**Kick-off: vertical-shaft petrol engine for walk-behind mowers**

Mower builders want an engine that a homeowner can start by hand and that carries the blade on its own shaft. We plan 200,000 a year at a factory cost of no more than 65 euros.

**Fixed by the mower**
- Deck: four 3/8 inch self-tapping bolts on a 203 mm circle, at 58, 138, 202 and 268 degrees, anticlockwise from above (0 is the operator's left, 90 the rear).
- Blade shaft: 22.2 mm across, 80 mm below the deck face, 3/16 inch key, 3/8-24 thread in the end, turning clockwise from above.
- The safety bar's cable comes from the rear. It gives 35 mm of travel and at most 50 N.

**Targets**
- 9 N m at 2,800 rpm.
- No more than 3,300 rpm without load, and no more than 300 rpm lost from there to full load.
- Blade stopped within 3 s of letting go of the bar, as the mower standard asks.
- Hydrocarbons plus nitrogen oxides within the 10 g/kWh limit for this class.
- 250 hours of life in dust and grass, in air up to 40 °C, with spells at full load.
- Lubricated on slopes up to 20 degrees.
- At least 0.8 L of fuel, for about an hour's mowing.
- Starting pulls up to 200 N. One metre of pull turns the engine at least 2.5 times.
- Within 420 mm long, 350 mm wide and 300 mm above the deck.
- No more than 12 kg dry.

**Means**

We have press, moulding, foundry and machine shops, with gear cutting, grinding, welding, heat treatment and finishing. Regular suppliers offer forgings, extrusions, sintered and investment-cast parts, blow moulding, springs, rubber, bearings, fasteners, and electrical and fuel equipment.

Please come back with a layout, the main sizes and a plain statement of which targets are met.

## Design

**How much engine the blade needs**

A small air-cooled four-stroke can be expected to give about 7 bar mean effective pressure. A 70 mm bore and 45 mm stroke give 173 cc, and 173 cc × 7 bar / 4π is 9.6 N m. That leaves a little over the 9 N m asked.

For strength I take a peak gas pressure of 40 bar. On the 70 mm piston that is 15.4 kN. The other load cases are 10 N m at the shaft and a 200 N pull on the starter.

**Four strokes, with the valves in the head**

The emission limit decides this. A two-stroke would be lighter, but it loses fresh mixture through its open exhaust. Side valves would save pushrods and rockers, but their chamber spreads out beside the bore, with more cold surface and less compression. Overhead valves allow a compact chamber at an estimated 8.2:1.

The camshaft stays in the crankcase, driven by 26 and 52 teeth. Pushrods and stamped rockers reach the valves, so no belt has to run to the head.

**Fitting it on the deck**

The crankshaft stands upright and the cylinder lies forward. Flywheel, fan and starter are stacked on top. A fuel tank above the starter is the obvious place, but 0.8 L over the 165 mm dome needs 37 mm of depth. With walls the engine would pass 300 mm, and the tank would cover the air inlet. I put a tall, slim tank on one side, behind the carburettor.

The muffler goes on the opposite side. In front of the head, its 66 mm guard would bring the length to about 442 mm, over the 420 mm limit.

**Crankcase and crankshaft**

Block and sump are pressure die-cast A380 aluminium. Iron would weigh about 2.7 times as much, and the mass target is tight. Bare aluminium would wear in dust, so the block is cast round a grooved iron liner.

The crankshaft is cast in ductile iron. A 6205 ball bearing carries the upper end. A second one below would work, but the cost target favours a plain journal running directly in the sump. Its share of the gas load is 15.4 × 36.5 / 117, or 4.8 kN. Over 25.4 × 40 mm that is under 5 MPa.

The crankpin is 30 mm with 2.5 mm fillets. I estimate 385 MPa there at 40 bar, against about 465 MPa that the iron bears. The aluminium rod runs on the pin without shells, again for cost.

The flywheel is die-cast A380 too. In iron it would weigh 1.4 kg and take the engine to 12.6 kg, over the limit; in aluminium it weighs 0.56 kg. Its magnet outweighs the metal it replaces, so a 34 g half-moon is cast under the web on the far side to keep the crank balanced.

**Keeping the head cool and tight**

The head is gravity die-cast A356 with five deep fins, formed by side dies. The fan housing leads air down between them. Five M8 bolts hold it. Gas inside the gasket's bead pushes with 17.6 kN, or 3.5 kN a bolt.

Each valve spring has a rate of 12.2 N/mm and is compressed 5.5 mm, so it holds the valve shut with 67 N.

**Holding the speed**

An air vane in the fan's stream would be the cheapest governor, but it weakens when grass blocks the inlet. I use flyweights on a nylon gear driven by the camshaft. They push a sleeve against a bent shaft, whose arm closes the throttle against a spring. I estimate full throttle at 2,780 rpm and closed throttle at 2,990 rpm.

The same gear carries paddles that splash the oil. By the oil levels they still dip at 25 degrees, so no pump is needed.

**Stopping the blade**

A blade clutch would let the engine run on, but it adds a costly assembly on the shaft. Instead a lever presses a lining on the flywheel and its switch earths the ignition.

The spring pulls about 133 N at 21.8 mm from the pivot, or 2.9 N m. The lining sits 34 mm from the pivot, so it is pressed with 85 N before the flywheel's drag adds to it. The cable works at 121 mm. With the lever fully lifted it needs about 30 N, and with friction I allow 35 N.

**Starting by hand**

At 2.5 turns a metre, the rope may run at no more than 63.6 mm radius. The full reel's outermost turns run at no more than 58 mm, giving at least 2.7 turns. Two pawls swing out into a steel cup on the flywheel. A flyweight on the cam gear holds the exhaust valve slightly open at cranking speed, which eases the pull.

**Processes at 200,000 a year**

This volume pays for dies and moulds.
- Castings get draft, even walls and stock on machined faces.
- Levers, rockers, covers and muffler shells are stamped or drawn from DC01 steel, with holes clear of the bends.
- Retainers, valve seats and the crank gear are sintered, so they have no undercuts.
- Fan, reel, starter and fan housings are glass-filled nylon. The shroud, which carries little, is cheaper polypropylene.
- The tank is two HDPE mouldings, hot-plate welded on a flat seam. Moulding forms the cap's bayonet in the neck and the hose barb below. Petrol seeping past a parting line on the barb could catch fire, so it is moulded in an undivided insert. It stands only 0.15 mm proud all round, which adds 4% to the neck's diameter, so that it pulls out while warm, with the core pin drawn first.

Carburettor, coil, spark plug, bearing, seals, piston rings, reed valve, rope, recoil spring and fasteners are bought.

**Order of assembly**

1. Press the bearing, breather parts and governor bush into the block and fit the governor shaft.
2. Press in the crankshaft with its gear, then the upper seal. Add piston and rod, bolt on the cap, then fit tappets and camshaft.
3. Close with the sump, which already carries the governor and lower seal.
4. Fit the built-up head, then pushrods, rockers, valve cover and plug.
5. Add the base plate, flywheel, fan, starter cup, coil, brake and switch.
6. Add carburettor, air box, muffler, oil filler and tank.
7. Finish with fan housing, starter and shroud, and tie on the handle.

**Check against the brief**

- Deck and shaft interfaces: met, with four holes on the 203 mm circle at 58, 138, 202 and 268 degrees, and a 22.2 mm shaft that reaches 80 mm below the deck face, has the 3/16 inch keyway and 3/8-24 thread, and turns clockwise from above.
- Torque: to be tested with the taller fan; 9.6 N m expected at full throttle, which the governor reaches at 2,780 rpm. At 2,800 rpm it already closes the throttle a little, so the spring's anchor must be bent to raise that speed by at least 20 rpm. Only 0.6 N m is to spare, so what the taller blades take has to be worked out too.
- Speed: to be tested; 2,990 rpm without load and a 210 rpm drop estimated, or at least 3,010 rpm without load once the anchor is bent.
- Stopping: to be tested; at most 2.1 s estimated with a new lining, 2.3 s with 2.5 mm worn off, both reckoned with the greater inertia of an iron flywheel.
- Cable: met by calculation, at about 35 N of the 50 N allowed. Travel is 19 mm new and about 28 mm with 2.5 mm worn off, of the 35 mm given.
- Emissions: to be tested.
- 250 hours: missed so far, as the head may grow too hot in spells at full load. With the taller fan it is to be tested.
- Slopes: to be tested; 25 degrees expected.
- Fuel: met, about 0.94 L against 0.8 L.
- Starting: at least 2.7 turns a metre, met. The 200 N pull is to be tested.
- Size: met, about 376 long, 311 wide and 263 mm high, with the air box shut, against 420, 350 and 300 mm. That leaves 37 mm of height for the taller fan.
- Mass: to be weighed; about 11.8 kg estimated. The deep fins and stout crankshaft cost weight, but the aluminium flywheel saves 0.84 kg of the 12.6 kg that the engine would weigh with an iron one. That leaves only 0.2 kg for the taller fan and the raised parts above it, so a sample with these must be weighed, and starting and braking have to be tested with the light wheel.
- Cost: not costed; parts, labour and tooling have to be priced against the 65 euros before release. The plain lower bearing, shell-less rod and polypropylene shroud serve it.

**Weak spots**

The head's temperature is the main risk. I estimate 220 °C when mowing, but 265 to 320 °C at lasting full load, where about 290 °C is the usual limit. First samples must be measured in air at 40 °C. The fan needs taller blades, sized so that even the upper estimate falls below 290 °C; the housing, starter and shroud above must be raised to suit, for which there is height to spare, but the blades will take some torque. How tall they must be has to be worked out from the air flow measured on samples, as the inlet slots and the gaps between the fins hold the air back too.

To save operations, head and piston are not heat-treated, the crankpin is not hardened and the liner is not honed after casting in. The endurance run must justify that.

The mould for the dipstick parts across sealing faces, so flash there needs checking. The hose's grip on the tank's low barb has to be tested. The model that follows still lacks the taller fan and the raised housing, starter and shroud, and it can't be released before all of these are in.

design.py (build123d, millimetres) builds the pieces and their assembly, and ends with product, the parts list, where each made piece names the folder of its shop programs. Part 1 of 4:

FILE: design.py
"""Vertical-shaft OHV mower engine, 173 cc.

The housings have their origin where the crank axis crosses the cylinder axis. The cylinder points to -y;
a "reach" is a distance along it. Outlines are corners (x, y) or (x, y, radius), anticlockwise.
"""
from functools import cache
from math import acos, atan2, cos, degrees, dist, hypot, pi, radians, sin, sqrt, tan

from build123d import *


CUT, KEEP = Mode.SUBTRACT, Mode.INTERSECT
FRONT, SIDE = Plane.XZ, Plane.YZ
O = [(0, 0)]


def polar(r, angle, centre=(0, 0)):
    return centre[0] + r * cos(radians(angle)), centre[1] + r * sin(radians(angle))


# Crank drive
BORE, THROW, ROD, CROWN, SKIRT = 70, 22.5, 78, 22, 18
CRANKPIN, PIN, MAIN, UPPER_MAIN, GEAR_SEAT = 30, 13, 25.4, 25, 26
CHEEK, WEB, WEIGHT_R, LOWER_WEIGHT, PIN_FILLET = 12.5, 26.5, 40.5, (35.5, -42), 2.5
ROD_WIDTH, ROD_BOLT, ROD_EYE, CAP_DEPTH, ROD_SHANK = 24.4, 19.5, 22, 16, 6.5
RINGS = [(4.5, 1.5), (8.5, 1.5), (11.8, 2.5)]  # depth under the crown, width
RING_ROOT, PIN_BORE, PIN_LENGTH, CLIP_AT = 63.6, 8.5, 56, 28.2
# Blade shaft to the mower standard: 7/8 inch, 3/16 key, 3/8-24 UNF
PTO, PTO_LENGTH, PTO_KEY, PTO_THREAD = 22.2, 80, 4.763, (9.525, 25.4 / 24)
# Levels from the cylinder axis
DECK, SPLIT, GASKET, STOCK, OIL_LEVELS = -117, -60, 0.5, 0.6, (-64, -70)  # full is 0.57 L
SUMP_TOP, FLOOR, CEILING, CASE_TOP = SPLIT - GASKET, -96, 33, 37
BEARING_Z, SEAL_TOP, TAPER, CRANK_TOP = 29, 54, (55, 70), 87
BEARING_SEAT = 51.97  # N7, for a 6205 ball bearing with C3 clearance
SEAT_FIT, GUIDE_FIT, GEAR_FIT, PIN_FIT = 0.09, 0.05, 0.06, 0.025  # interference
TAPER_D, NOSE_THREAD, KEY_Z = (22, 19), (14, 1.5), 62.5
LIFT = PTO_LENGTH - DECK
# Crankcase and sump
CASE = [(-68, -74, 14), (80, -74, 14), (99, -52, 14), (99, -20, 30), (88, 63, 18), (-68, 63, 22)]
CASE_WALL = 4.5
CASE_BOLTS = [(-73, -4), (72, 68), (-62, -77), (8, -80), (104, -41), (-32, 68)]  # the first two carry the dowels
CASE_THREAD, HEAD_THREAD = 18, 18
FLANGE_R, DECK_PCD = 114, 203  # standard mower deck: 3/8 inch self-tapping bolts on an 8 inch circle
DECK_BOSSES = [(polar(DECK_PCD / 2, a), top) for a, top in ((138, -88), (202, -100), (268, -100), (58, -88))]
FILLER = Plane((-76, 28, -41), x_dir=(0, -1, 0), z_dir=(-cos(radians(36)), 0, sin(radians(36))))
FILLER_BOLT, FILLER_BORE, FILLER_MOUTH, FILLER_BAY = (-21, 0), 15, 17, (-83.5, 16, -56, 41)
BREATHER = Plane((84.7, -66.3, 22), x_dir=(0, 0, 1), z_dir=(22, -19, 0))
SEPARATOR, SEPARATOR_D, SEPARATOR_FLOOR, GAUZE_D, GAUZE_SEAT = (74.5, -57.5), 20, 0, 19, 1.5  # oil mist settles in its gauze and drains back
CORNER_CORE, DRAIN, DRAIN_SEAT, DRAIN_THREAD = (62, -65.7), (-40, -30), -108, (10, 1.25)
# Timing gears and cam
MODULE, CRANK_TEETH, CAM_TEETH, GOVERNOR_TEETH, BACKLASH = 1.5, 26, 52, 28, 0.12
GEAR_Z, CRANK_GEAR_Z, GEAR_WIDTH = SUMP_TOP + 0.2, SUMP_TOP + 0.6, 12
CAM_ANGLE, GOVERNOR_ANGLE = -27, 83
CAM = polar(MODULE * (CRANK_TEETH + CAM_TEETH) / 2, CAM_ANGLE)
GOVERNOR = polar(MODULE * (CAM_TEETH + GOVERNOR_TEETH) / 2, GOVERNOR_ANGLE, CAM)
CAM_JOURNAL, CAM_CORE, CAM_ENDS = 14, 16, (-78, 40)
BASE_R, NOSE_R, CAM_LIFT, FLANK_R, LOBE_WIDTH = 11, 4, 5, 58.5, 10
VALVE_X, VALVE_Z, ROCKER_ARM, LASH = -2, 18, 16, 0.15
LOBES = [(-VALVE_Z, 143), (VALVE_Z, 37)]  # exhaust, inlet: level and angle at firing dead centre
# Compression release: it opens the exhaust valve 0.6 mm until 55 degrees before dead centre, and lets go from 750 rpm
RELEASE_R, RELEASE_TURN, RELEASE_SWING, RELEASE_FLAT, RELEASE_END = 9.85, -13, 85, 4.8, -19
RELEASE_HOOK, RELEASE_POST = (0, -7.5), (-24, -27)
# Cylinder and head, as reaches
HEAD_FACE, ROOF, HEAD_SEAT, ROCKER_BOX, SPRING_SEAT, HEAD_TOP = 124, 133, 153, 176, 177, 204
HEAD_GASKET_T, BEAD_R, BEAD_W, BEAD_H = 0.38, 37.4, 2.4, 0.25
LINER_OD, LINER_END, SADDLE, BLOCK_FACE, TUNNEL_FLOOR = 76.2, 47, 44, HEAD_FACE - HEAD_GASKET_T, 73.5
FINS, FIN_PITCH, HEAD_FINS = 4, 8.5, [131.5 + 10.3 * k for k in range(5)]
JOINT = [(-51, 0), (-45, -34, 12), (-26, -66.5, 8), (64, -46.5, 8), (67, 0), (65, 44, 8), (-6, 62, 9), (-50.5, 26, 8)]
HEAD_BOLTS = [(-4, 52), (-20, -57), (-43, 19), (56, -38), (57, 36)]
HEAD_DOWELS, DOWEL_D, DOWEL_SLIP, DOWEL_DEPTH = [(20, 44), (5, -49)], 5, 5.1, 5  # midway between liner and rim; tight in the block, free in the head
TUNNEL = [(34.5, -24.5, 4), (30, -39.5, 3), (44, -39.5, 3), (45, -29, 4), (60, -29, 4), (60, 28, 4), (32.5, 27, 2), (42, 9, 20), (42, -9, 20)]
OIL_DRAIN, ROCKER_DRAIN = (37, -35.5), (23, -34)  # the rocker box drains from its lowest corner, through the tunnel
CHAMBER = [(13, -33.5, 15), (13, 33.5, 15), (-13.5, 33.5, 14), (-28, 0, 12), (-13.5, -33.5, 14)]
VALVES = [(VALVE_X, z) for z, _ in LOBES]
STUDS, TAPPETS = ([(x, z) for z, _ in LOBES] for x in (VALVE_X + ROCKER_ARM, CAM[0]))
SEAT_D, SEAT_H, GUIDE_D, GUIDE, STEM, PORT_D, PORT_AT = 27, 5, 12, (158.5, 184), 5.5, 18, 148
VALVE_FACE, VALVE_TIP, RETAINER_TOP, SPRING_LENGTH = ROOF - 1.5, 208, 204, 25
TAPPET_D, TAPPET_LENGTH, PUSHROD_D, ROCKER_T, BALL_R = 8, 48, 4.76, 1.52, 7
TAPPET_AT, SOCKET_R = BASE_R - CAM[1], 3.6
PIVOT_AT, PIVOT_HEX = VALVE_TIP + LASH + 2, (3, 9)  # square to the pushrod at half lift
ROD_FOOT, ROD_HEAD = (CAM[0], TAPPET_AT + TAPPET_LENGTH + 0.5), (VALVE_X + 2 * ROCKER_ARM, VALVE_TIP + LASH - 0.5)
PUSHROD_LEAN = degrees(atan2(ROD_FOOT[0] - ROD_HEAD[0], ROD_HEAD[1] - ROD_FOOT[1]))
PLUG_TILT = 21
PLUG = Plane((-17, -ROOF, 0), x_dir=(0, 0, 1), z_dir=(*polar(1, 270 - PLUG_TILT), 0)).offset(20.5)  # M14 x 1.25, 19 reach
COVER = [(-26, 22, 9), (-26, -28, 9), (-10, -40, 14), (20, -41, 14), (42, -28, 12), (46, 0, 30), (41, 32, 10), (19, 42, 12)]
COVER_RIM = [(-33, 41, 9), (-32, 0, 40), (-37, -52, 9), (5, -47, 40), (48, -53, 9), (52, 0, 40), (47, 59, 9), (18, 48, 20), (-14, 40, 20)]
COVER_BOLTS = [(36, 45), (-25, 34), (-27, -41), (38, -43)]
COVER_T, COVER_DEPTH, COVER_GASKET = 1.21, 32, 1
# Exhaust and inlet
EXHAUST_X, EXHAUST, EXHAUST_STUDS = -46, (-147, -42), [(13, 19.5), (-13, -19.5)]
EXHAUST_FLANGE = [(22, 33, 9), (-16.5, 11, 16), (-22, -33, 9), (16.5, -11, 16)]
CAN_D, CAN_DEPTH, CAN_RIM, SHEET, FLANGE_T, OUTLET = 72, 31, 84, 0.91, 4.76, (-13, -8)
GUARD_SIZE, GUARD_DEPTH, GUARD_DISH = 92, 66, 2.5
INLET_X, CARB, CARB_STUDS, SPACER_T, CARB_LENGTH = 66, (-162, -14), [(-21.5, 0), (21.5, 0)], 7, 52
INLET_FLANGE = [(-42, 0, 7), (0, -18, 14), (42, 0, 7), (0, 18, 14)]  # 43 mm two-stud carburettor flange
CARB_X = INLET_X + SPACER_T + 2 * GASKET
AIR_X = CARB_X + CARB_LENGTH + GASKET
AIR_BOX = [(89, -204, 9), (141, -204, 9), (151, -108, 6), (112, -108, 6)]
AIR_RIM, AIR_TRAY, AIR_TOP, AIR_HINGE, AIR_BACK, AIR_NIPPLE = 54, 38, 82, (116, -211), AIR_BOX[2][1], (118, 22)
AIR_LATCH, LATCH_DROP, LATCH_T, LATCH_SWING = Plane((149.65, -121, AIR_RIM), x_dir=(96, -10, 0), z_dir=(-10, -96, 0)), 14, 2, 6  # on the open side, x outward
# Governor: the throttle is wide open at 2780 rpm and shut at 2990; the maker trims this by bending the spring's anchor
WEIGHT_PIVOT, WEIGHT_PIN, EAR, TOE, SLEEVE_LENGTH = (12, 15), 2, 4.3, 1.5, 18.55
CROSS_SHAFT, SHAFT_X, ARM_X, ARM_T, ARM_LINK, ARM_SPRING = (GOVERNOR[1] + 14, GEAR_Z + 38), 96, 99.5, 1.9, 36, 46
BUSH_D, BUSH_LENGTH, ARM_FLATS = 10, 30, 3.5
THROTTLE, THROTTLE_LEVER, LINK_D = (96, CARB[0], 4), polar(7, -39), 1.5
# Flywheel, ignition and brake
FLYWHEEL_R, FLYWHEEL, HUB_TOP, FAN_PEGS, COIL_GAP, ADVANCE = 75, (49, 66), 72, [(36, 0), (-36, 0)], 0.4, 23
COIL_POSTS, COIL_Z = [(-28, -83), (28, -83)], 54
PLATE_Z, PLATE_T, PLATE_BOLTS = 43, 2.66, [polar(45, a) for a in (45, 135, 225)] + [(64, 54)]
PLATE_TOP = PLATE_Z + PLATE_T
HOUSING_BOLTS, TANK_BOLTS = [(94, -24), (-95, -24), (68, 104)], [(98, -58), (98, 62)]
HOUSING_PEGS, HOUSING_PEG_D = [(-87, -17), (87, -17)], 4  # set the fan housing on the plate, clear of the brake lever
BRAKE, BRAKE_T, PAD_T, SWITCH, BRAKE_ANCHOR, GOVERNOR_ANCHOR = (34, 88), 2.28, 4, (49, 73), (-34, 109.8), (100.5, 4)
BRAKE_SWING, WIRE_HOLE, SHEATH_TAB = 9, (53, 62), (-90, 99)
# Starter and covers
WALL = 2.5
HOUSING = [(-87, -50, 50), (-58, -112, 20), (58, -112, 20), (87, -50, 50), (87, 45, 50), (50, 120, 14), (-50, 120, 14), (-87, 20, 50)]  # drawn in behind the brake lever's cable tab
HOUSING_TOP, STARTER_SCREWS = 91.5, [polar(90, a) for a in (90, 240, 300)]
SHROUD_SCREWS, SHROUD_SEATS = [(-38, -141), (38, -141), (-30, 106), (30, 106)], [90, 90, HOUSING_TOP, HOUSING_TOP]
DOME_R, DOME_CENTRE, DOME_BASE, DOME_TOP, DOME_TURN, SLOT_PITCH, SLOT_W = 107, 41, 82, 142, -13, 9.2, 5.4
SNOUT = [(-62, -22, 4), (-60, 50, 4), (-92, 46, 4), (-79, -4, 4)]
ROPE_EYE = Plane(Pos(-78, 35, 119.5) * Rot(0, 0, 7) * Rot(-65, 0, 0))
POST_END, REEL_Z, REEL_WEB, REEL_R, DRUM_R, ROPE_D = 98, 105.3, 117, 64, 44, 4
ROPE_R, PULL = DRUM_R + 7, 2150  # mean radius of the wound rope; its travel
PAWL_PIVOT, PAWL_PEG, PAWL_TIP, PAWL_SWING, PLATE_SWING = (17, 0), (1, -9), (2, -17), 30, 25
CUP_D, CUP_HEIGHT, CUP_T, DRIVE_T = 63, 40, 1.52, 1.5
SHOULDER = [(0, -223), (35, -221), (62, -212), (80, -193), (93, -157), (104, -103), (113, -42), (120, 22), (119, 68), (106, 102), (80, 124), (44, 135), (0, 138)]
RIDGE = [(0, -203), (24, -201), (41, -194), (53, -179), (62, -150), (71, -100), (77, -42), (80, 18), (77, 56), (69, 85), (54, 106), (30, 118), (0, 122)]
SHOULDER_Z, SHROUD_TOP = 72, 110
HEM = [(-240, 46), (-205, 38), (-172, 29), (-70, 18), (42, 17), (58, 40), (72, 47), (160, 47)]
TANK = [(108, -94, 10), (153, -94, 12), (167, 32, 90), (152, 104, 14), (108, 104, 10)]
TANK_TOP, TANK_BOTTOM, NECK, NECK_D, NECK_TOP, TANK_OUTLET = 84, -32, (130, -63), 38, 117, (132, -74)
FUEL_INLET, HOSE_Z, CAP_BAR_T = (118, -128), TANK_BOTTOM - 3, 1.9
HOSE_OD, HOSE_BORE, SPIGOT_D, BARB_D, PRIMER = 11, 6.3, 7, 8, (16, -28)
TANK_BARB = 7.3  # low enough to pull out of an undivided mould insert


def box(x0, y0, x1, y1, r=0):
    return [(x0, y0, r), (x1, y0, r), (x1, y1, r), (x0, y1, r)]


def grown(corners, by):
    """The outline moved outward."""
    out = []
    for a, b, c in zip(corners[-1:] + corners[:-1], corners, corners[1:] + corners[:1]):
        u, v = (Vector(q[1] - p[1], p[0] - q[0]).normalized() for p, q in ((a, b), (b, c)))
        step, r = (u + v) * by / (1 + u.dot(v)), b[2] if len(b) > 2 else 0
        out.append((b[0] + step.X, b[1] + step.Y, r and max(r + (by if u.cross(v).Z > 0 else -by), 1)))
    return out


def outline(corners):
    face = Face(Wire.make_polygon([c[:2] for c in corners]))
    for x, y, *r in corners:
        if any(r):
            face = face.fillet_2d(r[0], [face.vertices().sort_by_distance((x, y, 0))[0]])
    return face if face.normal_at().Z > 0 else -face


def pad(corners, z0, z1, draft=0, on=Plane.XY, mode=Mode.ADD):
    """An outline extruded from z0 to z1, narrowing by the draft."""
    face = (on.offset(z0) * (corners if isinstance(corners, Face) else outline(corners)))
    extrude(face if z1 > z0 else -face, abs(z1 - z0), taper=draft, mode=mode)


def turned(profile, spots=O, on=Plane.XY, mode=Mode.ADD):
    """A profile of (radius, z) revolved at each spot."""
    solid = Solid.revolve(FRONT * outline(profile), 360, Axis.Z)
    add([on * Pos(*spot) * solid for spot in spots], mode=mode)


def boss(spots, d, z0, z1, draft=0, on=Plane.XY, mode=Mode.ADD):
    turned([(0, z0), (d / 2, z0), (d / 2 - abs(z1 - z0) * tan(radians(draft)), z1), (0, z1)], spots, on, mode)


def hole(spots, d, z0, z1, draft=0, on=Plane.XY):
    boss(spots, d, z0, z1, draft, on, CUT)


def tapped(spots, d, pitch, z0, z1, on=Plane.XY):
    """A blind thread from z0 to z1, with its drilled run-out."""
    way, r = (1 if z1 > z0 else -1), (d - pitch) / 2
    end = z1 + way * 2 * pitch
    turned([(0, z0), (d / 2, z0), (d / 2, z1), (r, z1), (r, end), (0, end + way * 0.6 * r)], spots, on, CUT)


def dowel_seats(d, face, way):
    """Reamed, with a drilled run-out."""
    hole(HEAD_DOWELS, d, face, face + way * DOWEL_DEPTH, on=FRONT)
    hole(HEAD_DOWELS, d - 0.2, face, face + way * (DOWEL_DEPTH + 0.5), on=FRONT)


def rib(x0, x1, z0, z1, r=4):
    """An outline that is drafted up and down from a parting at level 0."""
    low, high = (abs(z) * tan(radians(1.2)) for z in (z0, z1))
    return [(x0, 0), (x0 + low, z0, r), (x1 - low, z0, r), (x1, 0), (x1 - high, z1, r), (x0 + high, z1, r)]


def slot(a, b, width):
    with BuildSketch(mode=Mode.PRIVATE) as sketch:
        with Locations(((a[0] + b[0]) / 2, (a[1] + b[1]) / 2)):
            SlotCenterToCenter(dist(a, b), width, rotation=degrees(atan2(b[1] - a[1], b[0] - a[0])))
    return sketch.face()


def hexagon(flats):
    return [polar(flats / sqrt(3), 60 * k) for k in range(6)]


def at(centre, spots):
    return [(centre[0] + x, centre[1] + y) for x, y in spots]


def ball(centre, r, mode=Mode.ADD):
    with Locations(centre):
        Sphere(r, mode=mode)


def rod(a, b, d, mode=Mode.ADD):
    boss(O, d, 0, dist(a, b), on=Plane(a, z_dir=Vector(b) - Vector(a)), mode=mode)


def toothed(teeth):
    """An involute spur gear with a tooth on +x."""
    pitch = MODULE * teeth / 2
    base, root, tip = pitch * cos(radians(20)), pitch - 1.25 * MODULE, pitch + MODULE
    involute = lambda r: tan(acos(base / r)) - acos(base / r) if r > base else 0
    half = lambda r: degrees((pi * MODULE - BACKLASH) / 4 / pitch + involute(pitch) - involute(r))
    edges, step = [], 360 / teeth
    for k in range(teeth):
        rise, fall = ([polar(r, k * step + side * half(r)) for r in (root, pitch, tip)] for side in (-1, 1))
        edges += [Edge.make_three_point_arc(*rise), Edge.make_line(rise[2], fall[2]), Edge.make_three_point_arc(*fall[::-1]),
                  Edge.make_line(fall[0], polar(root, (k + 1) * step - half(root)))]
    return Face(Wire(edges))


def make_flat(corners, t, holes=(), windows=()):
    """Gaskets and flat stampings; holes are (spots, diameter)."""
    with BuildPart() as p:
        pad(corners, 0, t)
        for spots, d in holes:
            hole(spots, d, 0, t)
        for window in windows:
            pad(window, 0, t, mode=CUT)
    return p.part


def make_ring(outside, inside, length, lead=0):
    with BuildPart() as p:
        boss(O, outside, 0, length)
        if lead:
            chamfer(p.edges().filter_by(GeomType.CIRCLE), lead)
        hole(O, inside, 0, length)
    return p.part


# ---------------------------------------------------------------- crankcase

@cache
def block_room():
    with BuildPart() as p:
        pad(grown(CASE, -CASE_WALL), SPLIT - STOCK, CEILING, 1)
        fillet(p.edges().group_by(Axis.Z)[-1], 3)
        pad(box(CAM[0] - 7.5, -80, CAM[0] + 7.5, -57, 4), CEILING + 1, -VALVE_Z - 8, 1, mode=CUT)  # tappet guides
        pad(box(36, -80, CAM[0], -57.2), CEILING + 1, -10, 1, mode=CUT)
        with BuildPart(mode=CUT):  # the saddle in which the liner's foot is cast
            pad([(-41.5, 0), (-40.7, -41.5, 40), (40.7, -41.5, 40), (41.5, 0), (42.2, CEILING + 1), (-42.2, CEILING + 1)], SADDLE - 1, 80, on=FRONT)
            pad(box(-42.4, -90, 42.4, -SADDLE + 0.7, 5), CEILING + 1, -42, 1, mode=KEEP)
        with BuildPart():  # room for the piston's skirt
            boss(O, BORE + 2, 36, SADDLE + 1, on=FRONT)
            pad(box(-30, -SADDLE + 0.7, 30, -36), CEILING - 3, CEILING + 4, 2, mode=KEEP)
        hole([SEPARATOR], SEPARATOR_D + 7.5, CEILING + 1, SEPARATOR_FLOOR - 4, 1)
        pad(box(CAM[0], -80, SEPARATOR[0], -57.4), CEILING + 1, SEPARATOR_FLOOR - 4, 1, mode=CUT)
        boss([CORNER_CORE], 5.8, SEPARATOR_FLOOR - 4, 14, 1.5)
        hole(O, 62, CEILING + 1, BEARING_Z, 3)
        hole([CAM], 24, CEILING + 1, BEARING_Z, 3)
        hole(PLATE_BOLTS + HOUSING_BOLTS[:1], 13, CEILING + 1, BEARING_Z, 3)
        turned([(0, BEARING_Z), (26.7, BEARING_Z), (25.85, BEARING_Z + 1.5), (25.55, BEARING_Z + 15), (19.85, BEARING_Z + 15), (19.6, SEAL_TOP - 1.5), (0, SEAL_TOP - 1.5)])
        boss([CAM], CAM_JOURNAL - 0.1, BEARING_Z - 1, CAM_ENDS[1] + 1.5, 1)
        with BuildPart():  # under the oil filler, and a pocket under its bolt
            pad(grown(box(*FILLER_BAY, 6), -CASE_WALL), SPLIT - STOCK, -30, 1.5)
            pad(box(-79, 40.5, -67, 52.5, 2), SPLIT - STOCK, -30, 1.5)
            split(bisect_by=FILLER.offset(-6.5), keep=Keep.BOTTOM)
        pad(box(90.6, CROSS_SHAFT[0] - 5, 100, CROSS_SHAFT[0] + 5, 1.5), SPLIT - STOCK, CROSS_SHAFT[1] - 9, 1.5)
    return p.part


@cache
def block_slide():
    """All that opens to the head: cylinder, pushrod tunnel and cored holes."""
    with BuildPart() as p:
        turned([(0, SADDLE - 2), (BORE / 2 - 0.4, SADDLE - 2), (BORE / 2 - 0.3, LINER_END), (BORE / 2, LINER_END), (BORE / 2, BLOCK_FACE), (LINER_OD / 2, BLOCK_FACE),
                (LINER_OD / 2, BLOCK_FACE + STOCK), (0, BLOCK_FACE + STOCK)], on=FRONT)
        pad(TUNNEL, BLOCK_FACE + STOCK, TUNNEL_FLOOR, 1, FRONT)
        boss(HEAD_BOLTS, 6.3, BLOCK_FACE + STOCK, BLOCK_FACE - 18, 1.5, FRONT)
        boss(TAPPETS, TAPPET_D - 0.6, 77, 55, 1, FRONT)
        pad(box(44.6, -10.5, CAM[0] + 3.7, 10.5, 3), 77, 55, 1, FRONT)  # lets oil mist into the tunnel
        for *pocket, floor in ((-8, 41.5, 0, 45, 107), (-24.5, -48.5, -16, -39, 103.5), (-46, -12, -41.8, 10, 107)):
            pad(box(*pocket, 1.5), BLOCK_FACE + STOCK, floor, 1.5, FRONT)
    return p.part

@cache
def block_casting():
    low, face = SPLIT - STOCK, BLOCK_FACE + STOCK
    with BuildPart() as p:
        pad(rib(-51, 74, -57, 47, 14), 81, 97, on=FRONT)
        pad(rib(-51, 74, -70, 61, 14), 97, 114, on=FRONT)
        pad(JOINT, 114, face, on=FRONT)
        for k in range(FINS + 1):  # the gaps between the fins
            y = -80 - k * FIN_PITCH
            pad([(y - 1.8, 0), (y - 3.1, -75), (y + 3.1, -75), (y + 1.8, 0), (y + 3.1, 75), (y - 3.1, 75)], -60, 80, on=SIDE, mode=CUT)
        boss(O, LINER_OD + 8, 72, 120, on=FRONT)
        boss(O, LINER_OD + 8, 72, 32, 2, FRONT)
        pad(rib(20, 65, -33.3, 32, 6), 72, 120, on=FRONT)
        pad(rib(25.5, 49, -43.5, 10, 6), 72, 120, on=FRONT)
        for x, z in HEAD_BOLTS:
            half = 8 if x < -40 else 8.8
            pad(rib(x - half, x + half, min(z - 7.9, -9), max(z + 7.9, 9), 7.4), 101, 120, on=FRONT)
        pad(CASE, low, CASE_TOP, 1)
        pad([(-74, low), (-71, low), (-71, CASE_TOP), (-73, CASE_TOP), (-75.2, 0)], -52, 76, on=SIDE)
        boss(CASE_BOLTS[:3] + CASE_BOLTS[5:], 14.5, low, SPLIT + CASE_THREAD + 6, 1.5)
        pad(slot(CASE_BOLTS[4], (96, CASE_BOLTS[4][1]), 14), low, SPLIT + CASE_THREAD + 6, 1.5)
        pad(slot(CASE_BOLTS[3], (CASE_BOLTS[3][0], -72), 14), -34, low, 1)
        turned([(0, CASE_TOP), (30.5, CASE_TOP), (30.2, 47.5, 1.5), (24.2, 47.5), (24, SEAL_TOP), (0, SEAL_TOP)])
        boss([CAM], 22, CEILING, CAM_ENDS[1] + 5, 2)
        boss(PLATE_BOLTS, 13, CEILING, PLATE_Z, 2)
        boss(HOUSING_BOLTS[:1], 15.5, low, PLATE_Z, 0.7)
        boss(COIL_POSTS, 13.4, 15, COIL_Z, 1)
        pad(box(86, CROSS_SHAFT[0] - 9, SHAFT_X + 0.7, CROSS_SHAFT[0] + 9, 2), low, CROSS_SHAFT[1] + 9, 1)
        with BuildPart():  # oil filler boss
            pad(box(*FILLER_BAY[:2], -64, 56, 4), low, -24, 1)
            split(bisect_by=FILLER, keep=Keep.BOTTOM)
        hole(CASE_BOLTS, 4.6, low, SPLIT + CASE_THREAD, 1.5)
        hole([CROSS_SHAFT], BUSH_D - 0.6, SHAFT_X + 2, 83, 1, SIDE)
        hole(O, 41.4, SEAL_TOP, SEAL_TOP - 1.5, 36)  # lead-in for the seal
        hole([SEPARATOR], SEPARATOR_D - 0.6, CASE_TOP, SEPARATOR_FLOOR, 1)
        hole([SEPARATOR], 8, SEPARATOR_FLOOR, SEPARATOR_FLOOR - 4, 2)
        pad(box(CAM[0] - 3.6, -71, CAM[0] + 3.6, -61.5, 2), CASE_TOP, VALVE_Z + 7.5, 3, mode=CUT)
        hole(PLATE_BOLTS + HOUSING_BOLTS[:1], 4.6, PLATE_Z, PLATE_Z - 10, 2)
        hole([CORNER_CORE], 5.8, CASE_TOP, 19, 1.5)
        hole(COIL_POSTS, 4.7, COIL_Z, 35, 1.2)
        with BuildPart(mode=CUT):  # cored corners of the saddle
            for x0, x1 in ((-37.5, -25), (25, 37.5), (30, 44.5)):
                pad(box(x0, -69, x1, -48.5 if x1 < 40 else -61, 2), CASE_TOP, 12, 2)
            hole(O, LINER_OD + 8, 40, 80, on=FRONT)
        add(block_room(), mode=CUT)
        add(block_slide(), mode=CUT)
        add(LINER * make_liner(), mode=CUT)
    return p.part


def make_block():
    with BuildPart() as p:
        add(block_casting())
        pad(box(-100, -95, 120, 90), SPLIT, SPLIT - 1, mode=CUT)
        pad(box(-60, -70, 75, 70), BLOCK_FACE, BLOCK_FACE + 1, on=FRONT, mode=CUT)
        hole(O, BEARING_SEAT, BEARING_Z, BEARING_Z + 15)
        hole(O, 40, BEARING_Z, SEAL_TOP)
        hole([CAM], CAM_JOURNAL, BEARING_Z, CAM_ENDS[1] + 0.8)
        tapped(CASE_BOLTS, 6, 1, SPLIT, SPLIT + CASE_THREAD)
        hole(CASE_BOLTS[:2], 8, SPLIT, SPLIT + 5)
        hole(O, BORE, BLOCK_FACE, SADDLE - 1, on=FRONT)
        hole(TAPPETS, TAPPET_D, 80, 54, on=FRONT)
        hole([OIL_DRAIN], 5, 80, 62, on=FRONT)
        tapped(HEAD_BOLTS, 8, 1.25, BLOCK_FACE, BLOCK_FACE - HEAD_THREAD, FRONT)
        dowel_seats(DOWEL_D, BLOCK_FACE, -1)
        tapped(PLATE_BOLTS + HOUSING_BOLTS[:1], 6, 1, PLATE_Z, PLATE_Z - 9)
        tapped(COIL_POSTS, 6, 1, COIL_Z, COIL_Z - 14)
        hole([CROSS_SHAFT], BUSH_D, 80, SHAFT_X + 2, on=SIDE)
        hole([SEPARATOR], SEPARATOR_D, CASE_TOP, CASE_TOP - 7)
        hole([SEPARATOR], GAUZE_D, CASE_TOP, GAUZE_SEAT)
        hole([SEPARATOR], GAUZE_D - 0.5, GAUZE_SEAT, SEPARATOR_FLOOR - 2, 59)  # the drill's point leaves a funnel to the drain
        hole(O, FILLER_BORE, 1, -24, on=FILLER)
        hole(O, FILLER_MOUTH, 0, -2, 45, FILLER)  # leads the O-ring in
        hole([FILLER_BOLT], 6, 0, -8, on=FILLER)
        hole(O, 10, 3, -9, on=BREATHER)
    return p.part


@cache
def sump_hollow():
    """All that is open to the underside."""
    low = DECK - STOCK
    with BuildPart() as p:
        turned([(0, low), (FLANGE_R - 6, low), (FLANGE_R - 6.4, DECK + 4.5), (71, FLOOR - 4), (0, FLOOR - 4)])
        pad(grown(CASE, -CASE_WALL), low, FLOOR - 4, 2)
        hole(O, 48.5, FLOOR - 3, DECK + 4, 2)
        hole([spot for spot, _ in DECK_BOSSES], 18, FLOOR, low, 1.5)
        boss(CASE_BOLTS, 15.6, low, SUMP_TOP - 8, 1.2)
        pad(box(FILLER_BAY[0] + 4, FILLER_BAY[1] + 4, -69, FILLER_BAY[3] - 4, 2), low, SUMP_TOP - 4, 1.5)
        hole([DRAIN], 23, FLOOR - 3, DRAIN_SEAT - STOCK, 2)
        boss([DRAIN], 8.2, DRAIN_SEAT - STOCK, FLOOR, 2)
        boss([GOVERNOR], 7, FLOOR - 4, SUMP_TOP - 23, 2)
        turned([(0, low), (19.9, low), (19.7, DECK + 4), (18.8, DECK + 5.5), (18.6, DECK + 11), (16.7, DECK + 11), (16.5, DECK + 16), (12.55, DECK + 16), (12.3, -86), (0, -86)])
    return p.part


@cache
def sump_casting():
    low, top = DECK - STOCK, SUMP_TOP + STOCK
    with BuildPart() as p:
        turned([(0, low), (FLANGE_R, low), (FLANGE_R - 0.3, DECK + 7), (FLANGE_R - 4, DECK + 7), (FLANGE_R - 4.5, DECK + 8), (72, FLOOR), (0, FLOOR)])
        pad(grown(CASE, 1), low, top, 1)
        pad(grown(box(*FILLER_BAY, 4), 1), low, top, 1)
        boss(CASE_BOLTS, 22, low, top, 1.2)
        for spot, z in DECK_BOSSES:
            boss([spot], 18.5, low, z, 1.5)
            if z > FLOOR:  # gusset
                pad(slot(spot, (0.7 * spot[0], 0.7 * spot[1]), 5), low, z - 1.5, 1.5)
        with BuildPart(mode=CUT) as oil:
            pad(grown(CASE, -CASE_WALL), top, FLOOR, 1.3)
            fillet(oil.edges().group_by(Axis.Z)[0], 3)
            hole(CASE_BOLTS, 22, low, top, 1.2)
            hole(O, 37.5, FLOOR, top, 1.5)
            hole([CAM], 23.5, FLOOR, top, 1.5)
            hole([GOVERNOR], 13.5, FLOOR, top, 1.5)
        add(sump_hollow(), mode=CUT)
        hole(O, MAIN - 0.16, top, -86, 0.7)
        hole([CAM], CAM_JOURNAL - 0.1, top, FLOOR, 0.8)
        hole([GOVERNOR], 4.8, top, top - 20, 0.5)
        for (x, y), reach in ((O[0], 21), (CAM, 14)):  # oil slots into the two bearings
            pad(box(x, y - 2, x + reach, y + 2), top, OIL_LEVELS[1] - 3, 1.5, mode=CUT)
        for spot, z in DECK_BOSSES:
            hole([spot], 8.2, low, z, 1)
    return p.part


def make_sump():
    with BuildPart() as p:
        add(sump_casting())
        hole(O, 260, SUMP_TOP, SUMP_TOP + 1)
        hole(O, 260, DECK, DECK - 1)
        hole(O, MAIN, SUMP_TOP, DECK)  # the lower journal runs in the aluminium
        hole(O, 38, DECK, DECK + 11)
        hole([CAM], CAM_JOURNAL, SUMP_TOP, CAM_ENDS[0] - 2)
        hole([GOVERNOR], 5, SUMP_TOP, SUMP_TOP - 18)
        hole([spot for spot, _ in DECK_BOSSES], 8.7, DECK, DECK + 30)
        hole([DRAIN], 24, DRAIN_SEAT, DECK)
        hole([DRAIN], DRAIN_THREAD[0], DRAIN_SEAT, FLOOR)
        hole(CASE_BOLTS, 6.6, SUMP_TOP, SUMP_TOP - 9)
        hole(CASE_BOLTS[:2], 8, SUMP_TOP, SUMP_TOP - 5)
    return p.part


SUMP_SEAL = [(-69, -85, 7), (-50, -85, 4), (-44, -75, 4), (-8, -75, 4), (0, -88, 6), (16, -88, 6), (24, -75, 4), (80.5, -75, 14), (99, -53, 3), (112, -48, 6), (112, -34, 6), (100, -28, 3),
             (100, -18, 10), (90, 56, 8), (78, 76, 5), (65, 76, 5), (60, 64, 3), (-20, 64, 3), (-25, 76, 5), (-39, 76, 5), (-44, 64, 2), (-69, 64, 18), (-69, 42, 2), (-84, 42, 4), (-84, -11, 8),
             (-69, -16, 3)], GASKET, [(CASE_BOLTS, 8.2)], [grown(CASE, -CASE_WALL)]


LINER, LINER_LENGTH = FRONT.offset(LINER_END).location, BLOCK_FACE - LINER_END
LINER_GROOVES, LINER_GROOVE = range(7, 70, 10), (4, 0.6)  # width, depth


def make_liner():
    """The block is cast round it and keys into its grooves."""
    with BuildPart() as p:
        add(make_ring(LINER_OD, BORE, LINER_LENGTH))
        for z in LINER_GROOVES:
            turned(box(LINER_OD / 2 - LINER_GROOVE[1], z, LINER_OD, z + LINER_GROOVE[0]), mode=CUT)
    return p.part


# ---------------------------------------------------------------- crank drive

CRANK_WEB = [(-20, -THROW - 19, 19), (20, -THROW - 19, 19), (21, -4), (37, 6, 4), (37, 42), (-37, 42), (-37, 6, 4), (-21, -4)]


def crank_web():
    return (outline(CRANK_WEB) & (Face(Wire.make_circle(WEIGHT_R)) + outline(box(-30, -45, 30, 0)))).face()


def lower_weight():
    return (outline([(-40, 6), (0, 3), (40, 6), (40, 42), (-40, 42)]) & Face(Wire.make_circle(LOWER_WEIGHT[0]))).face()


def slope_webs():
    """Lightens the crankpin's side. With the weights this balances the big end and 45% of the piston."""
    for side in (-1, 1):
        turned([(39, side * (WEB + 0.5)), (62, side * (WEB - 11)), (62, side * (WEB + 0.5))], [(0, 20)], mode=CUT)


GEAR_STOP, CHEEK_D = CRANK_GEAR_Z + GEAR_WIDTH, CRANKPIN + 7.5
HAUNCH = [(0, GEAR_STOP + 2), (1.5, GEAR_STOP + 2), (19, -21), (19, -CHEEK - 2), (0, -CHEEK - 2)], [(0, -14)]  # backs the crankpin on the side of the far bearing


def crank_ends(stock=0):
    """The blade end and the flywheel end, each from its tip to its shoulder. The bearing's seat ends in a grinding relief."""
    end, nose, relief = DECK - PTO_LENGTH, NOSE_THREAD[0] / 2, UPPER_MAIN / 2 - 0.4
    lower, seat, upper = MAIN / 2 - 0.025 + stock, (GEAR_SEAT + GEAR_FIT) / 2 + stock, UPPER_MAIN / 2 + 0.005 + stock
    return ([(PTO / 2 - 1, end), (PTO / 2, end + 1), (PTO / 2, DECK - 2), (lower, DECK + 1), (lower, CRANK_GEAR_Z), (seat, CRANK_GEAR_Z + 1), (seat, GEAR_STOP), (16, GEAR_STOP)],
            [(nose - 1, CRANK_TOP), (nose, CRANK_TOP - 1), (nose, TAPER[1]), (TAPER_D[1] / 2, TAPER[1]), (TAPER_D[0] / 2, TAPER[0]), (upper, TAPER[0] - 1.5),
             (upper, BEARING_Z + 3.5), (relief, BEARING_Z + 1.8), (relief, BEARING_Z, 0.8), (16, BEARING_Z)])


KEYWAYS = [(DECK - PTO_LENGTH - 3, DECK - 20, PTO / 2 - 2.4), (KEY_Z - 4, KEY_Z + 4, 7.5)]  # from, to, floor; the blade adapter's key slides in from the end


def make_crankshaft():
    with BuildPart() as p:
        for side, end in zip((-1, 1), crank_ends()):
            turned([(0, end[0][1]), *end, (16, side * (WEB - 1)), (0, side * (WEB - 1))])
            pad(crank_web(), side * (CHEEK + 1), side * (WEB - 0.5))
            turned([(0, 0), (CRANKPIN / 2 - 0.025, 0), (CRANKPIN / 2 - 0.025, side * CHEEK, PIN_FILLET), (CHEEK_D / 2, side * CHEEK), (CHEEK_D / 2, side * (CHEEK + 1)), (0, side * (CHEEK + 1))], [(0, -THROW)])
        pad(lower_weight(), 1 - WEB, LOWER_WEIGHT[1])
        slope_webs()
        turned(*HAUNCH)
        turned([(0, CRANK_TOP), (2.5, CRANK_TOP), (1.25, CRANK_TOP - 1.25), (1.25, CRANK_TOP - 3.25), (0, CRANK_TOP - 4)], mode=CUT)  # centre hole
        for a, b, floor in KEYWAYS:
            pad(slot((0, a), (0, b), PTO_KEY), floor, PTO, on=SIDE, mode=CUT)
        tapped(O, *PTO_THREAD, DECK - PTO_LENGTH, DECK - PTO_LENGTH + 24)
    return p.part


def make_crank_gear(stock=0):
    with BuildPart() as p:
        pad(toothed(CRANK_TEETH), 0, GEAR_WIDTH)
        hole(O, GEAR_SEAT - 2 * stock, 0, GEAR_WIDTH)
        hole(O, GEAR_SEAT + 1.6, GEAR_WIDTH, GEAR_WIDTH - 0.6, 45)  # lead-in, ending in a land
        hole([polar(15.4, -180 / CRANK_TEETH)], 2, 0, 0.5, 25)  # timing mark
    return p.part


def lobe_points(angle):
    """Where base circle, flanks and nose meet, and the middles of these arcs, anticlockwise."""
    rise, back, near = BASE_R + CAM_LIFT - NOSE_R, FLANK_R - BASE_R, FLANK_R - NOSE_R
    half = degrees(acos((near ** 2 - back ** 2 - rise ** 2) / (2 * back * rise)))
    centre = polar(-back, half)
    joint = degrees(atan2(-centre[1], rise - centre[0]))
    flank = [polar(FLANK_R, a, centre) for a in (joint, (joint + half) / 2, half)]
    points = [(x, -y) for x, y in flank[::-1]] + [(BASE_R + CAM_LIFT, 0)] + flank + [(-BASE_R, 0)]
    return [polar(hypot(x, y), degrees(atan2(y, x)) + angle) for x, y in points]


CAM_FIT, CAM_GEAR_TOP, CAM_SHOULDER = CAM_JOURNAL / 2 - 0.025, GEAR_Z + GEAR_WIDTH - 2, BEARING_Z - 0.4
RELEASE = Pos(*polar(RELEASE_R, RELEASE_TURN)) * Rot(0, 0, RELEASE_TURN)
RELEASE_SPOTS = [tuple((RELEASE * Pos(*s)).position)[:2] for s in (O[0], RELEASE_POST)]
CAM_WINDOWS, CAM_MARK = [polar(23.5, 60 * k - 70) for k in range(5)], (-34, 0)


def lobe_collar(z):
    """The drafted disc, as cast, that a lobe is milled from."""
    half, collar = LOBE_WIDTH / 2, BASE_R + CAM_LIFT + 1
    return [(CAM_CORE / 2, z - half - 0.5), (collar, z - half + 0.5), (collar, z + half - 0.5), (CAM_CORE / 2, z + half + 0.5)]


def make_camshaft():
    r, low, high = CAM_FIT, *CAM_ENDS
    with BuildPart() as p:
        turned([(0, low), (r - 0.7, low), (r, low + 0.7), (r, GEAR_Z), (CAM_CORE / 2, GEAR_Z), (CAM_CORE / 2, CAM_SHOULDER), (r, CAM_SHOULDER), (r, high - 0.7), (r - 0.7, high), (0, high)])
        pad(toothed(CAM_TEETH), GEAR_Z, CAM_GEAR_TOP)
        for z, angle in LOBES:
            q = lobe_points(angle - CAM_ANGLE)
            with BuildPart():
                pad(Face(Wire([Edge.make_three_point_arc(q[k], q[k + 1], q[(k + 2) % 8]) for k in (0, 2, 4, 6)])), z - LOBE_WIDTH, z + LOBE_WIDTH)
                turned([(0, z - LOBE_WIDTH / 2), *lobe_collar(z), (0, z + LOBE_WIDTH / 2)], mode=KEEP)
        pad(box(RELEASE_FLAT, -9, 9, 9), CAM_GEAR_TOP, CAM_GEAR_TOP + 12, on=Plane(Rot(0, 0, RELEASE_TURN)), mode=CUT)  # for the hub of the release weight
        for spots, d in ((RELEASE_SPOTS[:1], 5.1), (RELEASE_SPOTS[1:], 3), (CAM_WINDOWS, 14)):
            hole(spots, d, GEAR_Z, CAM_GEAR_TOP)
        for spot, r, z in ((RELEASE_SPOTS[0], 2.1, RELEASE_END), (CAM_MARK, 1.5, GEAR_Z + 0.6)):
            turned([(0, GEAR_Z), (r, GEAR_Z), (r, z), (0, z + 0.6 * r)], [spot], mode=CUT)
    return p.part


RELEASE_Z, RELEASE_T = CAM_GEAR_TOP + 0.2, 5
RELEASE_WEIGHT = [(6, 5.9, 1.2), (-4, 3.1, 3.5), (-4, -8.02, 1.2), (-21, -8.02, 2), (-19, -20, 7), (0, -20, 7), (4, -4, 6)], RELEASE_T, [(O, 4.2), ([RELEASE_HOOK], 2)]
RELEASE_TIP = RELEASE_END - 0.3 - RELEASE_Z
RELEASE_PIN = [(0, -9.7), (2.48, -9.7), (2.48, 0), (2.14, 0), (2.14, RELEASE_T), (2.03, RELEASE_T + 0.5), (2.03, RELEASE_TIP), (0, RELEASE_TIP)]  # knurled under the weight
RELEASE_CUT = 0.75, RELEASE_TIP - 10


def make_release_pin():
    """Its round side stands proud of the cam's heel, and its flat does not."""
    with BuildPart() as p:
        turned(RELEASE_PIN)
        pad(box(RELEASE_CUT[0], -3, 3, 3), RELEASE_CUT[1], RELEASE_TIP, mode=CUT)
    return p.part


def make_release_post():
    with BuildPart() as p:
        turned([(0, -16), (1.2, -16), (1.53, -15), (1.53, 0), (2.6, 0), (2.6, 2, 1.9), (0, 2)])
    return p.part


@cache
def piston_casting():
    """About the pin, which lies along y; the crown is up."""
    with BuildPart() as p:
        boss(O, BORE + 2.2, -SKIRT - STOCK, CROWN + STOCK, 1)
        with BuildPart(mode=CUT) as room:
            turned([(0, -SKIRT - STOCK), (32.3, -SKIRT - STOCK), (31.7, 1), (28.6, 5), (28.2, CROWN - 5, 3), (0, CROWN - 5)])
            for side in (-1, 1):
                pad(box(-10.8, side * 26 - 14.6, 10.8, side * 26 + 14.6, 3), CROWN, -10.5, 1.5, mode=CUT)
        hole(O, PIN - 0.3, 40, 8, 0.5, FRONT)
        hole(O, PIN - 0.3, -40, -8, 0.5, FRONT)
    return p.part


PISTON_SKIN = [(34.44, -SKIRT), (34.94, -SKIRT + 0.5), (34.94, 5), (34.75, 6), (34.75, CROWN)]
OVAL_R, OVAL_OFF = 35.25, 0.46
OIL_RETURNS = [Plane((0, 0, CROWN - RINGS[2][0] - RINGS[2][1] / 2), z_dir=(*polar(1, a), 0)) for a in (-25, 25, 155, 205)]


def make_piston():
    with BuildPart() as p:
        add(piston_casting())
        turned([(0, -SKIRT), *PISTON_SKIN, (0, CROWN)], mode=KEEP)
        for side in (-1, 1):
            boss([(0, side * OVAL_OFF)], 2 * OVAL_R, -SKIRT, CROWN, mode=KEEP)
        for depth, width in RINGS:
            turned(box(RING_ROOT / 2, CROWN - depth - width, 40, CROWN - depth), mode=CUT)
        hole(O, PIN, -40, 40, on=FRONT)
        for side in (-1, 1):
            hole(O, PIN + 1.2, side * CLIP_AT, side * (CLIP_AT + 1.1), on=FRONT)
        for side in OIL_RETURNS:
            hole(O, 2, 25, 36, on=side)
    return p.part


def make_piston_pin():
    return make_ring(PIN - 0.02, PIN_BORE, PIN_LENGTH, 0.6)


def make_piston_ring(width):
    with BuildPart() as p:
        add(make_ring(BORE - 0.02, RING_ROOT + 0.8, width - 0.06))
        pad(box(30, -0.15, 40, 0.15), 0, width, mode=CUT)
    return p.part


ROD_BOLTS = [(-ROD_BOLT, 0), (ROD_BOLT, 0)]


def both_ways(corners, half, draft, mode=Mode.ADD):
    for side in (-1, 1):
        pad(corners, 0, side * half, draft, mode=mode)

def big_end(length):
    """Half the big end with its bolt bosses, on the -y side of the joint."""
    for side in (-1, 1):
        boss(O, CRANKPIN + 11, 0, side * (ROD_WIDTH / 2), 1.5)
        hole(O, CRANKPIN + 2 * PIN_FILLET, side * ROD_WIDTH / 2, side * (ROD_WIDTH / 2 - PIN_FILLET - 0.5), 45)  # clears the crankpin's fillet
    both_ways(box(-ROD_BOLT - 5.5, -length, ROD_BOLT + 5.5, 5, 2), 6, 2)
    hole(ROD_BOLTS, 4.7, -1, length, 0.7, FRONT)
    pad([(STOCK - 0.3, -15), (30, -15), (30, 15), (STOCK - 0.3, 15), (STOCK + 0.1, 0)], -30, 30, on=SIDE, mode=CUT)


@cache
def rod_casting():
    with BuildPart() as p:
        big_end(17)
        both_ways([(-8, -ROD), (8, -ROD), (11.5, -12), (-11.5, -12)], 6.5, 2)
        for side in (-1, 1):
            boss([(0, -ROD)], PIN + 9, 0, side * ROD_EYE / 2, 1.5)
            pad([(-4.1, 11.5 - ROD, 1.5), (4.1, 11.5 - ROD, 1.5), (7.4, -20.8, 1), (-7.4, -20.8, 1)], side * 6.5, side * 2.2, 5, mode=CUT)
            hole(O, CRANKPIN - 0.3, side * 12.5, 0, 1.2)
            hole([(0, -ROD)], PIN - 0.15, side * 11.5, 0, 1.2)
    return p.part


@cache
def cap_casting():
    with BuildPart() as p:
        big_end(CAP_DEPTH)
        for side in (-1, 1):
            hole(O, CRANKPIN - 0.3, side * 12.5, 0, 1.2)
    return p.part


def make_rod():
    with BuildPart() as p:
        add(rod_casting())
        pad(box(-30, 0, 30, 5), -15, 15, mode=CUT)
        hole(O, CRANKPIN, -15, 15)
        hole([(0, -ROD)], PIN + 0.02, -15, 15)
        hole(ROD_BOLTS, 6, 0, 18, on=FRONT)
        hole(ROD_BOLTS, ROD_SHANK, 0, 4.5, on=FRONT)  # the bolts' ground shanks locate the cap
        hole(O, 3, ROD, ROD + 12, on=FRONT)  # oil hole
    return p.part


def make_rod_cap():
    with BuildPart() as p:
        add(cap_casting())
        pad(box(-30, 0, 30, 5), -15, 15, mode=CUT)
        hole(O, CRANKPIN, -15, 15)
        hole(ROD_BOLTS, ROD_SHANK, 0, 18, on=FRONT)
        hole(O, 3, 0, CRANKPIN, on=FRONT)  # oil hole
    return p.part


# ---------------------------------------------------------------- head and valve gear

def ports():
    """For exhaust and inlet: the point under the valve, and the mouth."""
    return [((VALVE_X, -PORT_AT, -VALVE_Z), (EXHAUST_X, *EXHAUST)), ((VALVE_X, -PORT_AT, VALVE_Z), (INLET_X, CARB[0] + 1, CARB[1] + 2))]


@cache
def port_core(k):
    inner, mouth = map(Vector, ports()[k])
    with BuildPart() as p:
        turned([(0, 112), (10, 112), (10, PORT_AT + 10, 8), (0, PORT_AT + 10)], [VALVES[k]], FRONT)
        rod(tuple(inner), tuple(mouth + (mouth - inner).normalized() * 18), PORT_D)
    return p.part


# Cooling air comes down between the fins, which two side dies form. The outer two are notched for the bolts.
INNER_FIN = [(-51, 0), (-49.5, -72, 3), (48, -72, 10), (66.8, -50, 8), (68, 0), (66.8, 60, 10), (-49.7, 66, 12)]
OUTER_FIN = [(-51, 0), (-49.5, -72, 3), (-30, -72, 2), (-29.4, -47.6, 9), (-10.6, -47.6, 9), (-10, -72, 3), (45.8, -72, 8), (46.7, -28.7, 9), (67.4, -28.7, 2), (68, 0), (67.4, 26.6, 2),
             (47.6, 26.6, 9), (46.9, 59, 6), (5.8, 61, 3), (5.4, 42.6, 9), (-13.4, 42.6, 9), (-13.8, 61.5, 3), (-32.6, 62, 6), (-33.9, 3, 2), (-50.9, 3, 2)]
HEAD_CORE = [(rib(-37, 19, -39, 39, 18), 0, 1), (rib(-16, 21, -32, 32, 11), 0, 4),  # outline, first and last fin: chamber; valves and studs
             ([(-48, 0), (-47, -50), (-31, -49), (2, -31), (2, 14), (-38, 13, 8)], 0, 3), (rib(-49, -29, -71, 2.9, 2), 0, 4), (rib(-40, -18, -64, 4), 0, 2),  # plug and exhaust
             (rib(10, 36, -9, 26.5), 1, 4), (rib(28, 54, -26, 26, 7), 0, 4), (rib(48, 67.5, -28.5, 8), 0, 4),  # inlet port; pushrods; inlet face
             (rib(27.5, 56, -42, 9, 6), 0, 2), (rib(15, 40, -42, 9, 6), 1, 4)]  # oil drain
HEAD_CORE_PIN = 7.8, HEAD_SEAT - 3  # across, reach; it keeps the bolt bosses from freezing last


@cache
def head_casting():
    low, top = HEAD_FACE - 1, HEAD_TOP + 1
    with BuildPart() as p:
        pad(JOINT, low, HEAD_FINS[0], on=FRONT)
        for reach in HEAD_FINS:
            with BuildPart():
                root, tip = (reach + 2.5, reach + 1.3) if reach < HEAD_FINS[-1] else (ROCKER_BOX, ROCKER_BOX)
                pad([(-root, 0), (-tip, -73), (1.3 - reach, -73), (2.5 - reach, 0), (1.3 - reach, 73), (-tip, 73)], -60, 80, on=SIDE)
                pad(INNER_FIN if reach < HEAD_SEAT else OUTER_FIN, low, top, on=FRONT, mode=KEEP)
        for corners, first, last in HEAD_CORE + [(rib(max(x - 9, -50.8), x + 9, min(z - 8, -9), max(z + 8, 9), 7.4), 0, 2) for x, z in HEAD_BOLTS]:
            pad(corners, HEAD_FINS[first], HEAD_FINS[last], on=FRONT)
        pad(grown(COVER, 7), ROCKER_BOX, top, 1, FRONT)
        for x, z in COVER_BOLTS:
            pad(slot((x, z), (x * 0.6, z * 0.6), 16), ROCKER_BOX, top, 1, FRONT)
        pad([(36, -28.4, 3), (INLET_X + 1.2, -28.4, 3), (INLET_X + 1.2, 3, 3), (36, 18, 3)], ROCKER_BOX, 192, 1, FRONT)
        with BuildPart(mode=CUT):  # rocker box, with a wall round the plug's well
            pad(grown(COVER, -1.6), top, SPRING_SEAT, 1.5, FRONT)
            hole([(-33, 0)], 32, SPRING_SEAT, 196, 4, FRONT)
        pad(CHAMBER, low, ROOF, 3, FRONT, CUT)
        hole(HEAD_BOLTS, HEAD_CORE_PIN[0], low, HEAD_CORE_PIN[1], 2, FRONT)
        add([port_core(0), port_core(1)], mode=CUT)
    return p.part


def pushrod_plane(z):
    return Plane((ROD_FOOT[0], -ROD_FOOT[1], z), x_dir=(0, 0, 1), z_dir=(-sin(radians(PUSHROD_LEAN)), -cos(radians(PUSHROD_LEAN)), 0))


EXHAUST_PAD = -8  # upper edge of the milled face
DRAIN_ENDS = Vector(OIL_DRAIN[0], -HEAD_FACE, OIL_DRAIN[1]), Vector(ROCKER_DRAIN[0], -SPRING_SEAT, ROCKER_DRAIN[1])
HEAD_DRAIN, DRAIN_LENGTH = Plane(DRAIN_ENDS[0], z_dir=DRAIN_ENDS[1] - DRAIN_ENDS[0]), dist(*DRAIN_ENDS)


def make_head():
    with BuildPart() as p:
        add(head_casting())
        hole(O, 200, HEAD_FACE, HEAD_FACE - 2, on=FRONT)
        hole(O, 200, HEAD_TOP, HEAD_TOP + 2, on=FRONT)
        pad(box(-180, -80, -115, EXHAUST_PAD), EXHAUST_X, EXHAUST_X - 8, on=SIDE, mode=CUT)
        pad(box(-200, -30, -115, 10), INLET_X, INLET_X + 8, on=SIDE, mode=CUT)
        hole(VALVES, SEAT_D, ROOF - 1, ROOF + SEAT_H, on=FRONT)
        hole(VALVES, GUIDE_D, PORT_AT, SPRING_SEAT, on=FRONT)
        hole(HEAD_BOLTS, 9, HEAD_FACE, HEAD_SEAT, on=FRONT)
        hole(HEAD_BOLTS, 18, HEAD_SEAT, HEAD_TOP, on=FRONT)
        turned([(0, -3), (3, -3), (3, DRAIN_LENGTH + 1.6), (0, DRAIN_LENGTH + 3.4)], on=HEAD_DRAIN, mode=CUT)
        dowel_seats(DOWEL_SLIP, HEAD_FACE, 1)
        tapped(STUDS, 6, 1, SPRING_SEAT, SPRING_SEAT - 12, FRONT)
        tapped(COVER_BOLTS, 6, 1, HEAD_TOP, HEAD_TOP - 12, FRONT)
        tapped(at(EXHAUST, EXHAUST_STUDS), 6, 1, EXHAUST_X, EXHAUST_X + 11, SIDE)
        tapped(at(CARB, CARB_STUDS), 6, 1, INLET_X, INLET_X - 11, SIDE)
        for z, _ in LOBES:
            hole(O, 8.5, 30, 96, on=pushrod_plane(z))
        hole(O, 24, 0, 75, on=PLUG)
        hole(O, 14, 0, -25, on=PLUG)
    return p.part


HEAD_GASKET_HOLES = [(HEAD_DOWELS, DOWEL_D + 0.3), (HEAD_BOLTS, 8.6), (O, BORE + 0.8)]


@cache
def gasket_form(inset):
    """A full bead round the bore and a half bead round the tunnel, as they stand before the head flattens them."""
    face = HEAD_GASKET_T - inset
    with BuildPart() as p:
        pad(box(-90, -90, 90, 90), -8, face)
        turned([(BEAD_R - BEAD_W / 2, face), (BEAD_R + BEAD_W / 2, face), (BEAD_R + 0.2, face + BEAD_H), (BEAD_R - 0.2, face + BEAD_H)])
        loft([Pos(0, 0, z) * outline(grown(TUNNEL, by)) for z, by in ((face, 2.4), (face + BEAD_H, 1.4))], ruled=True)
    return p.part


def make_head_gasket():
    with BuildPart() as p:
        add(gasket_form(0))
        add(gasket_form(HEAD_GASKET_T), mode=CUT)
        pad(JOINT, 0, 1, mode=KEEP)
        pad(TUNNEL, 0, 1, mode=CUT)
        for spots, d in HEAD_GASKET_HOLES:
            hole(spots, d, 0, 1)
    return p.part


COVER_SEAL = COVER_RIM, COVER_GASKET, [(COVER_BOLTS, 6.6)], [grown(COVER, -1)]

GUIDE_PLATE = [(8.3, -25, 3), (37.5, -25, 1), (37.5, -20.9), (30, -20.9, 2), (30, -15.1, 2), (37.5, -15.1), (37.5, -11, 1), (24, -8, 3), (24, 8, 3), (37.5, 11, 1),
               (37.5, 15.1), (30, 15.1, 2), (30, 20.9, 2), (37.5, 20.9), (37.5, 25, 1), (8.3, 25, 3)], ROCKER_T, [(STUDS, 6.3)]
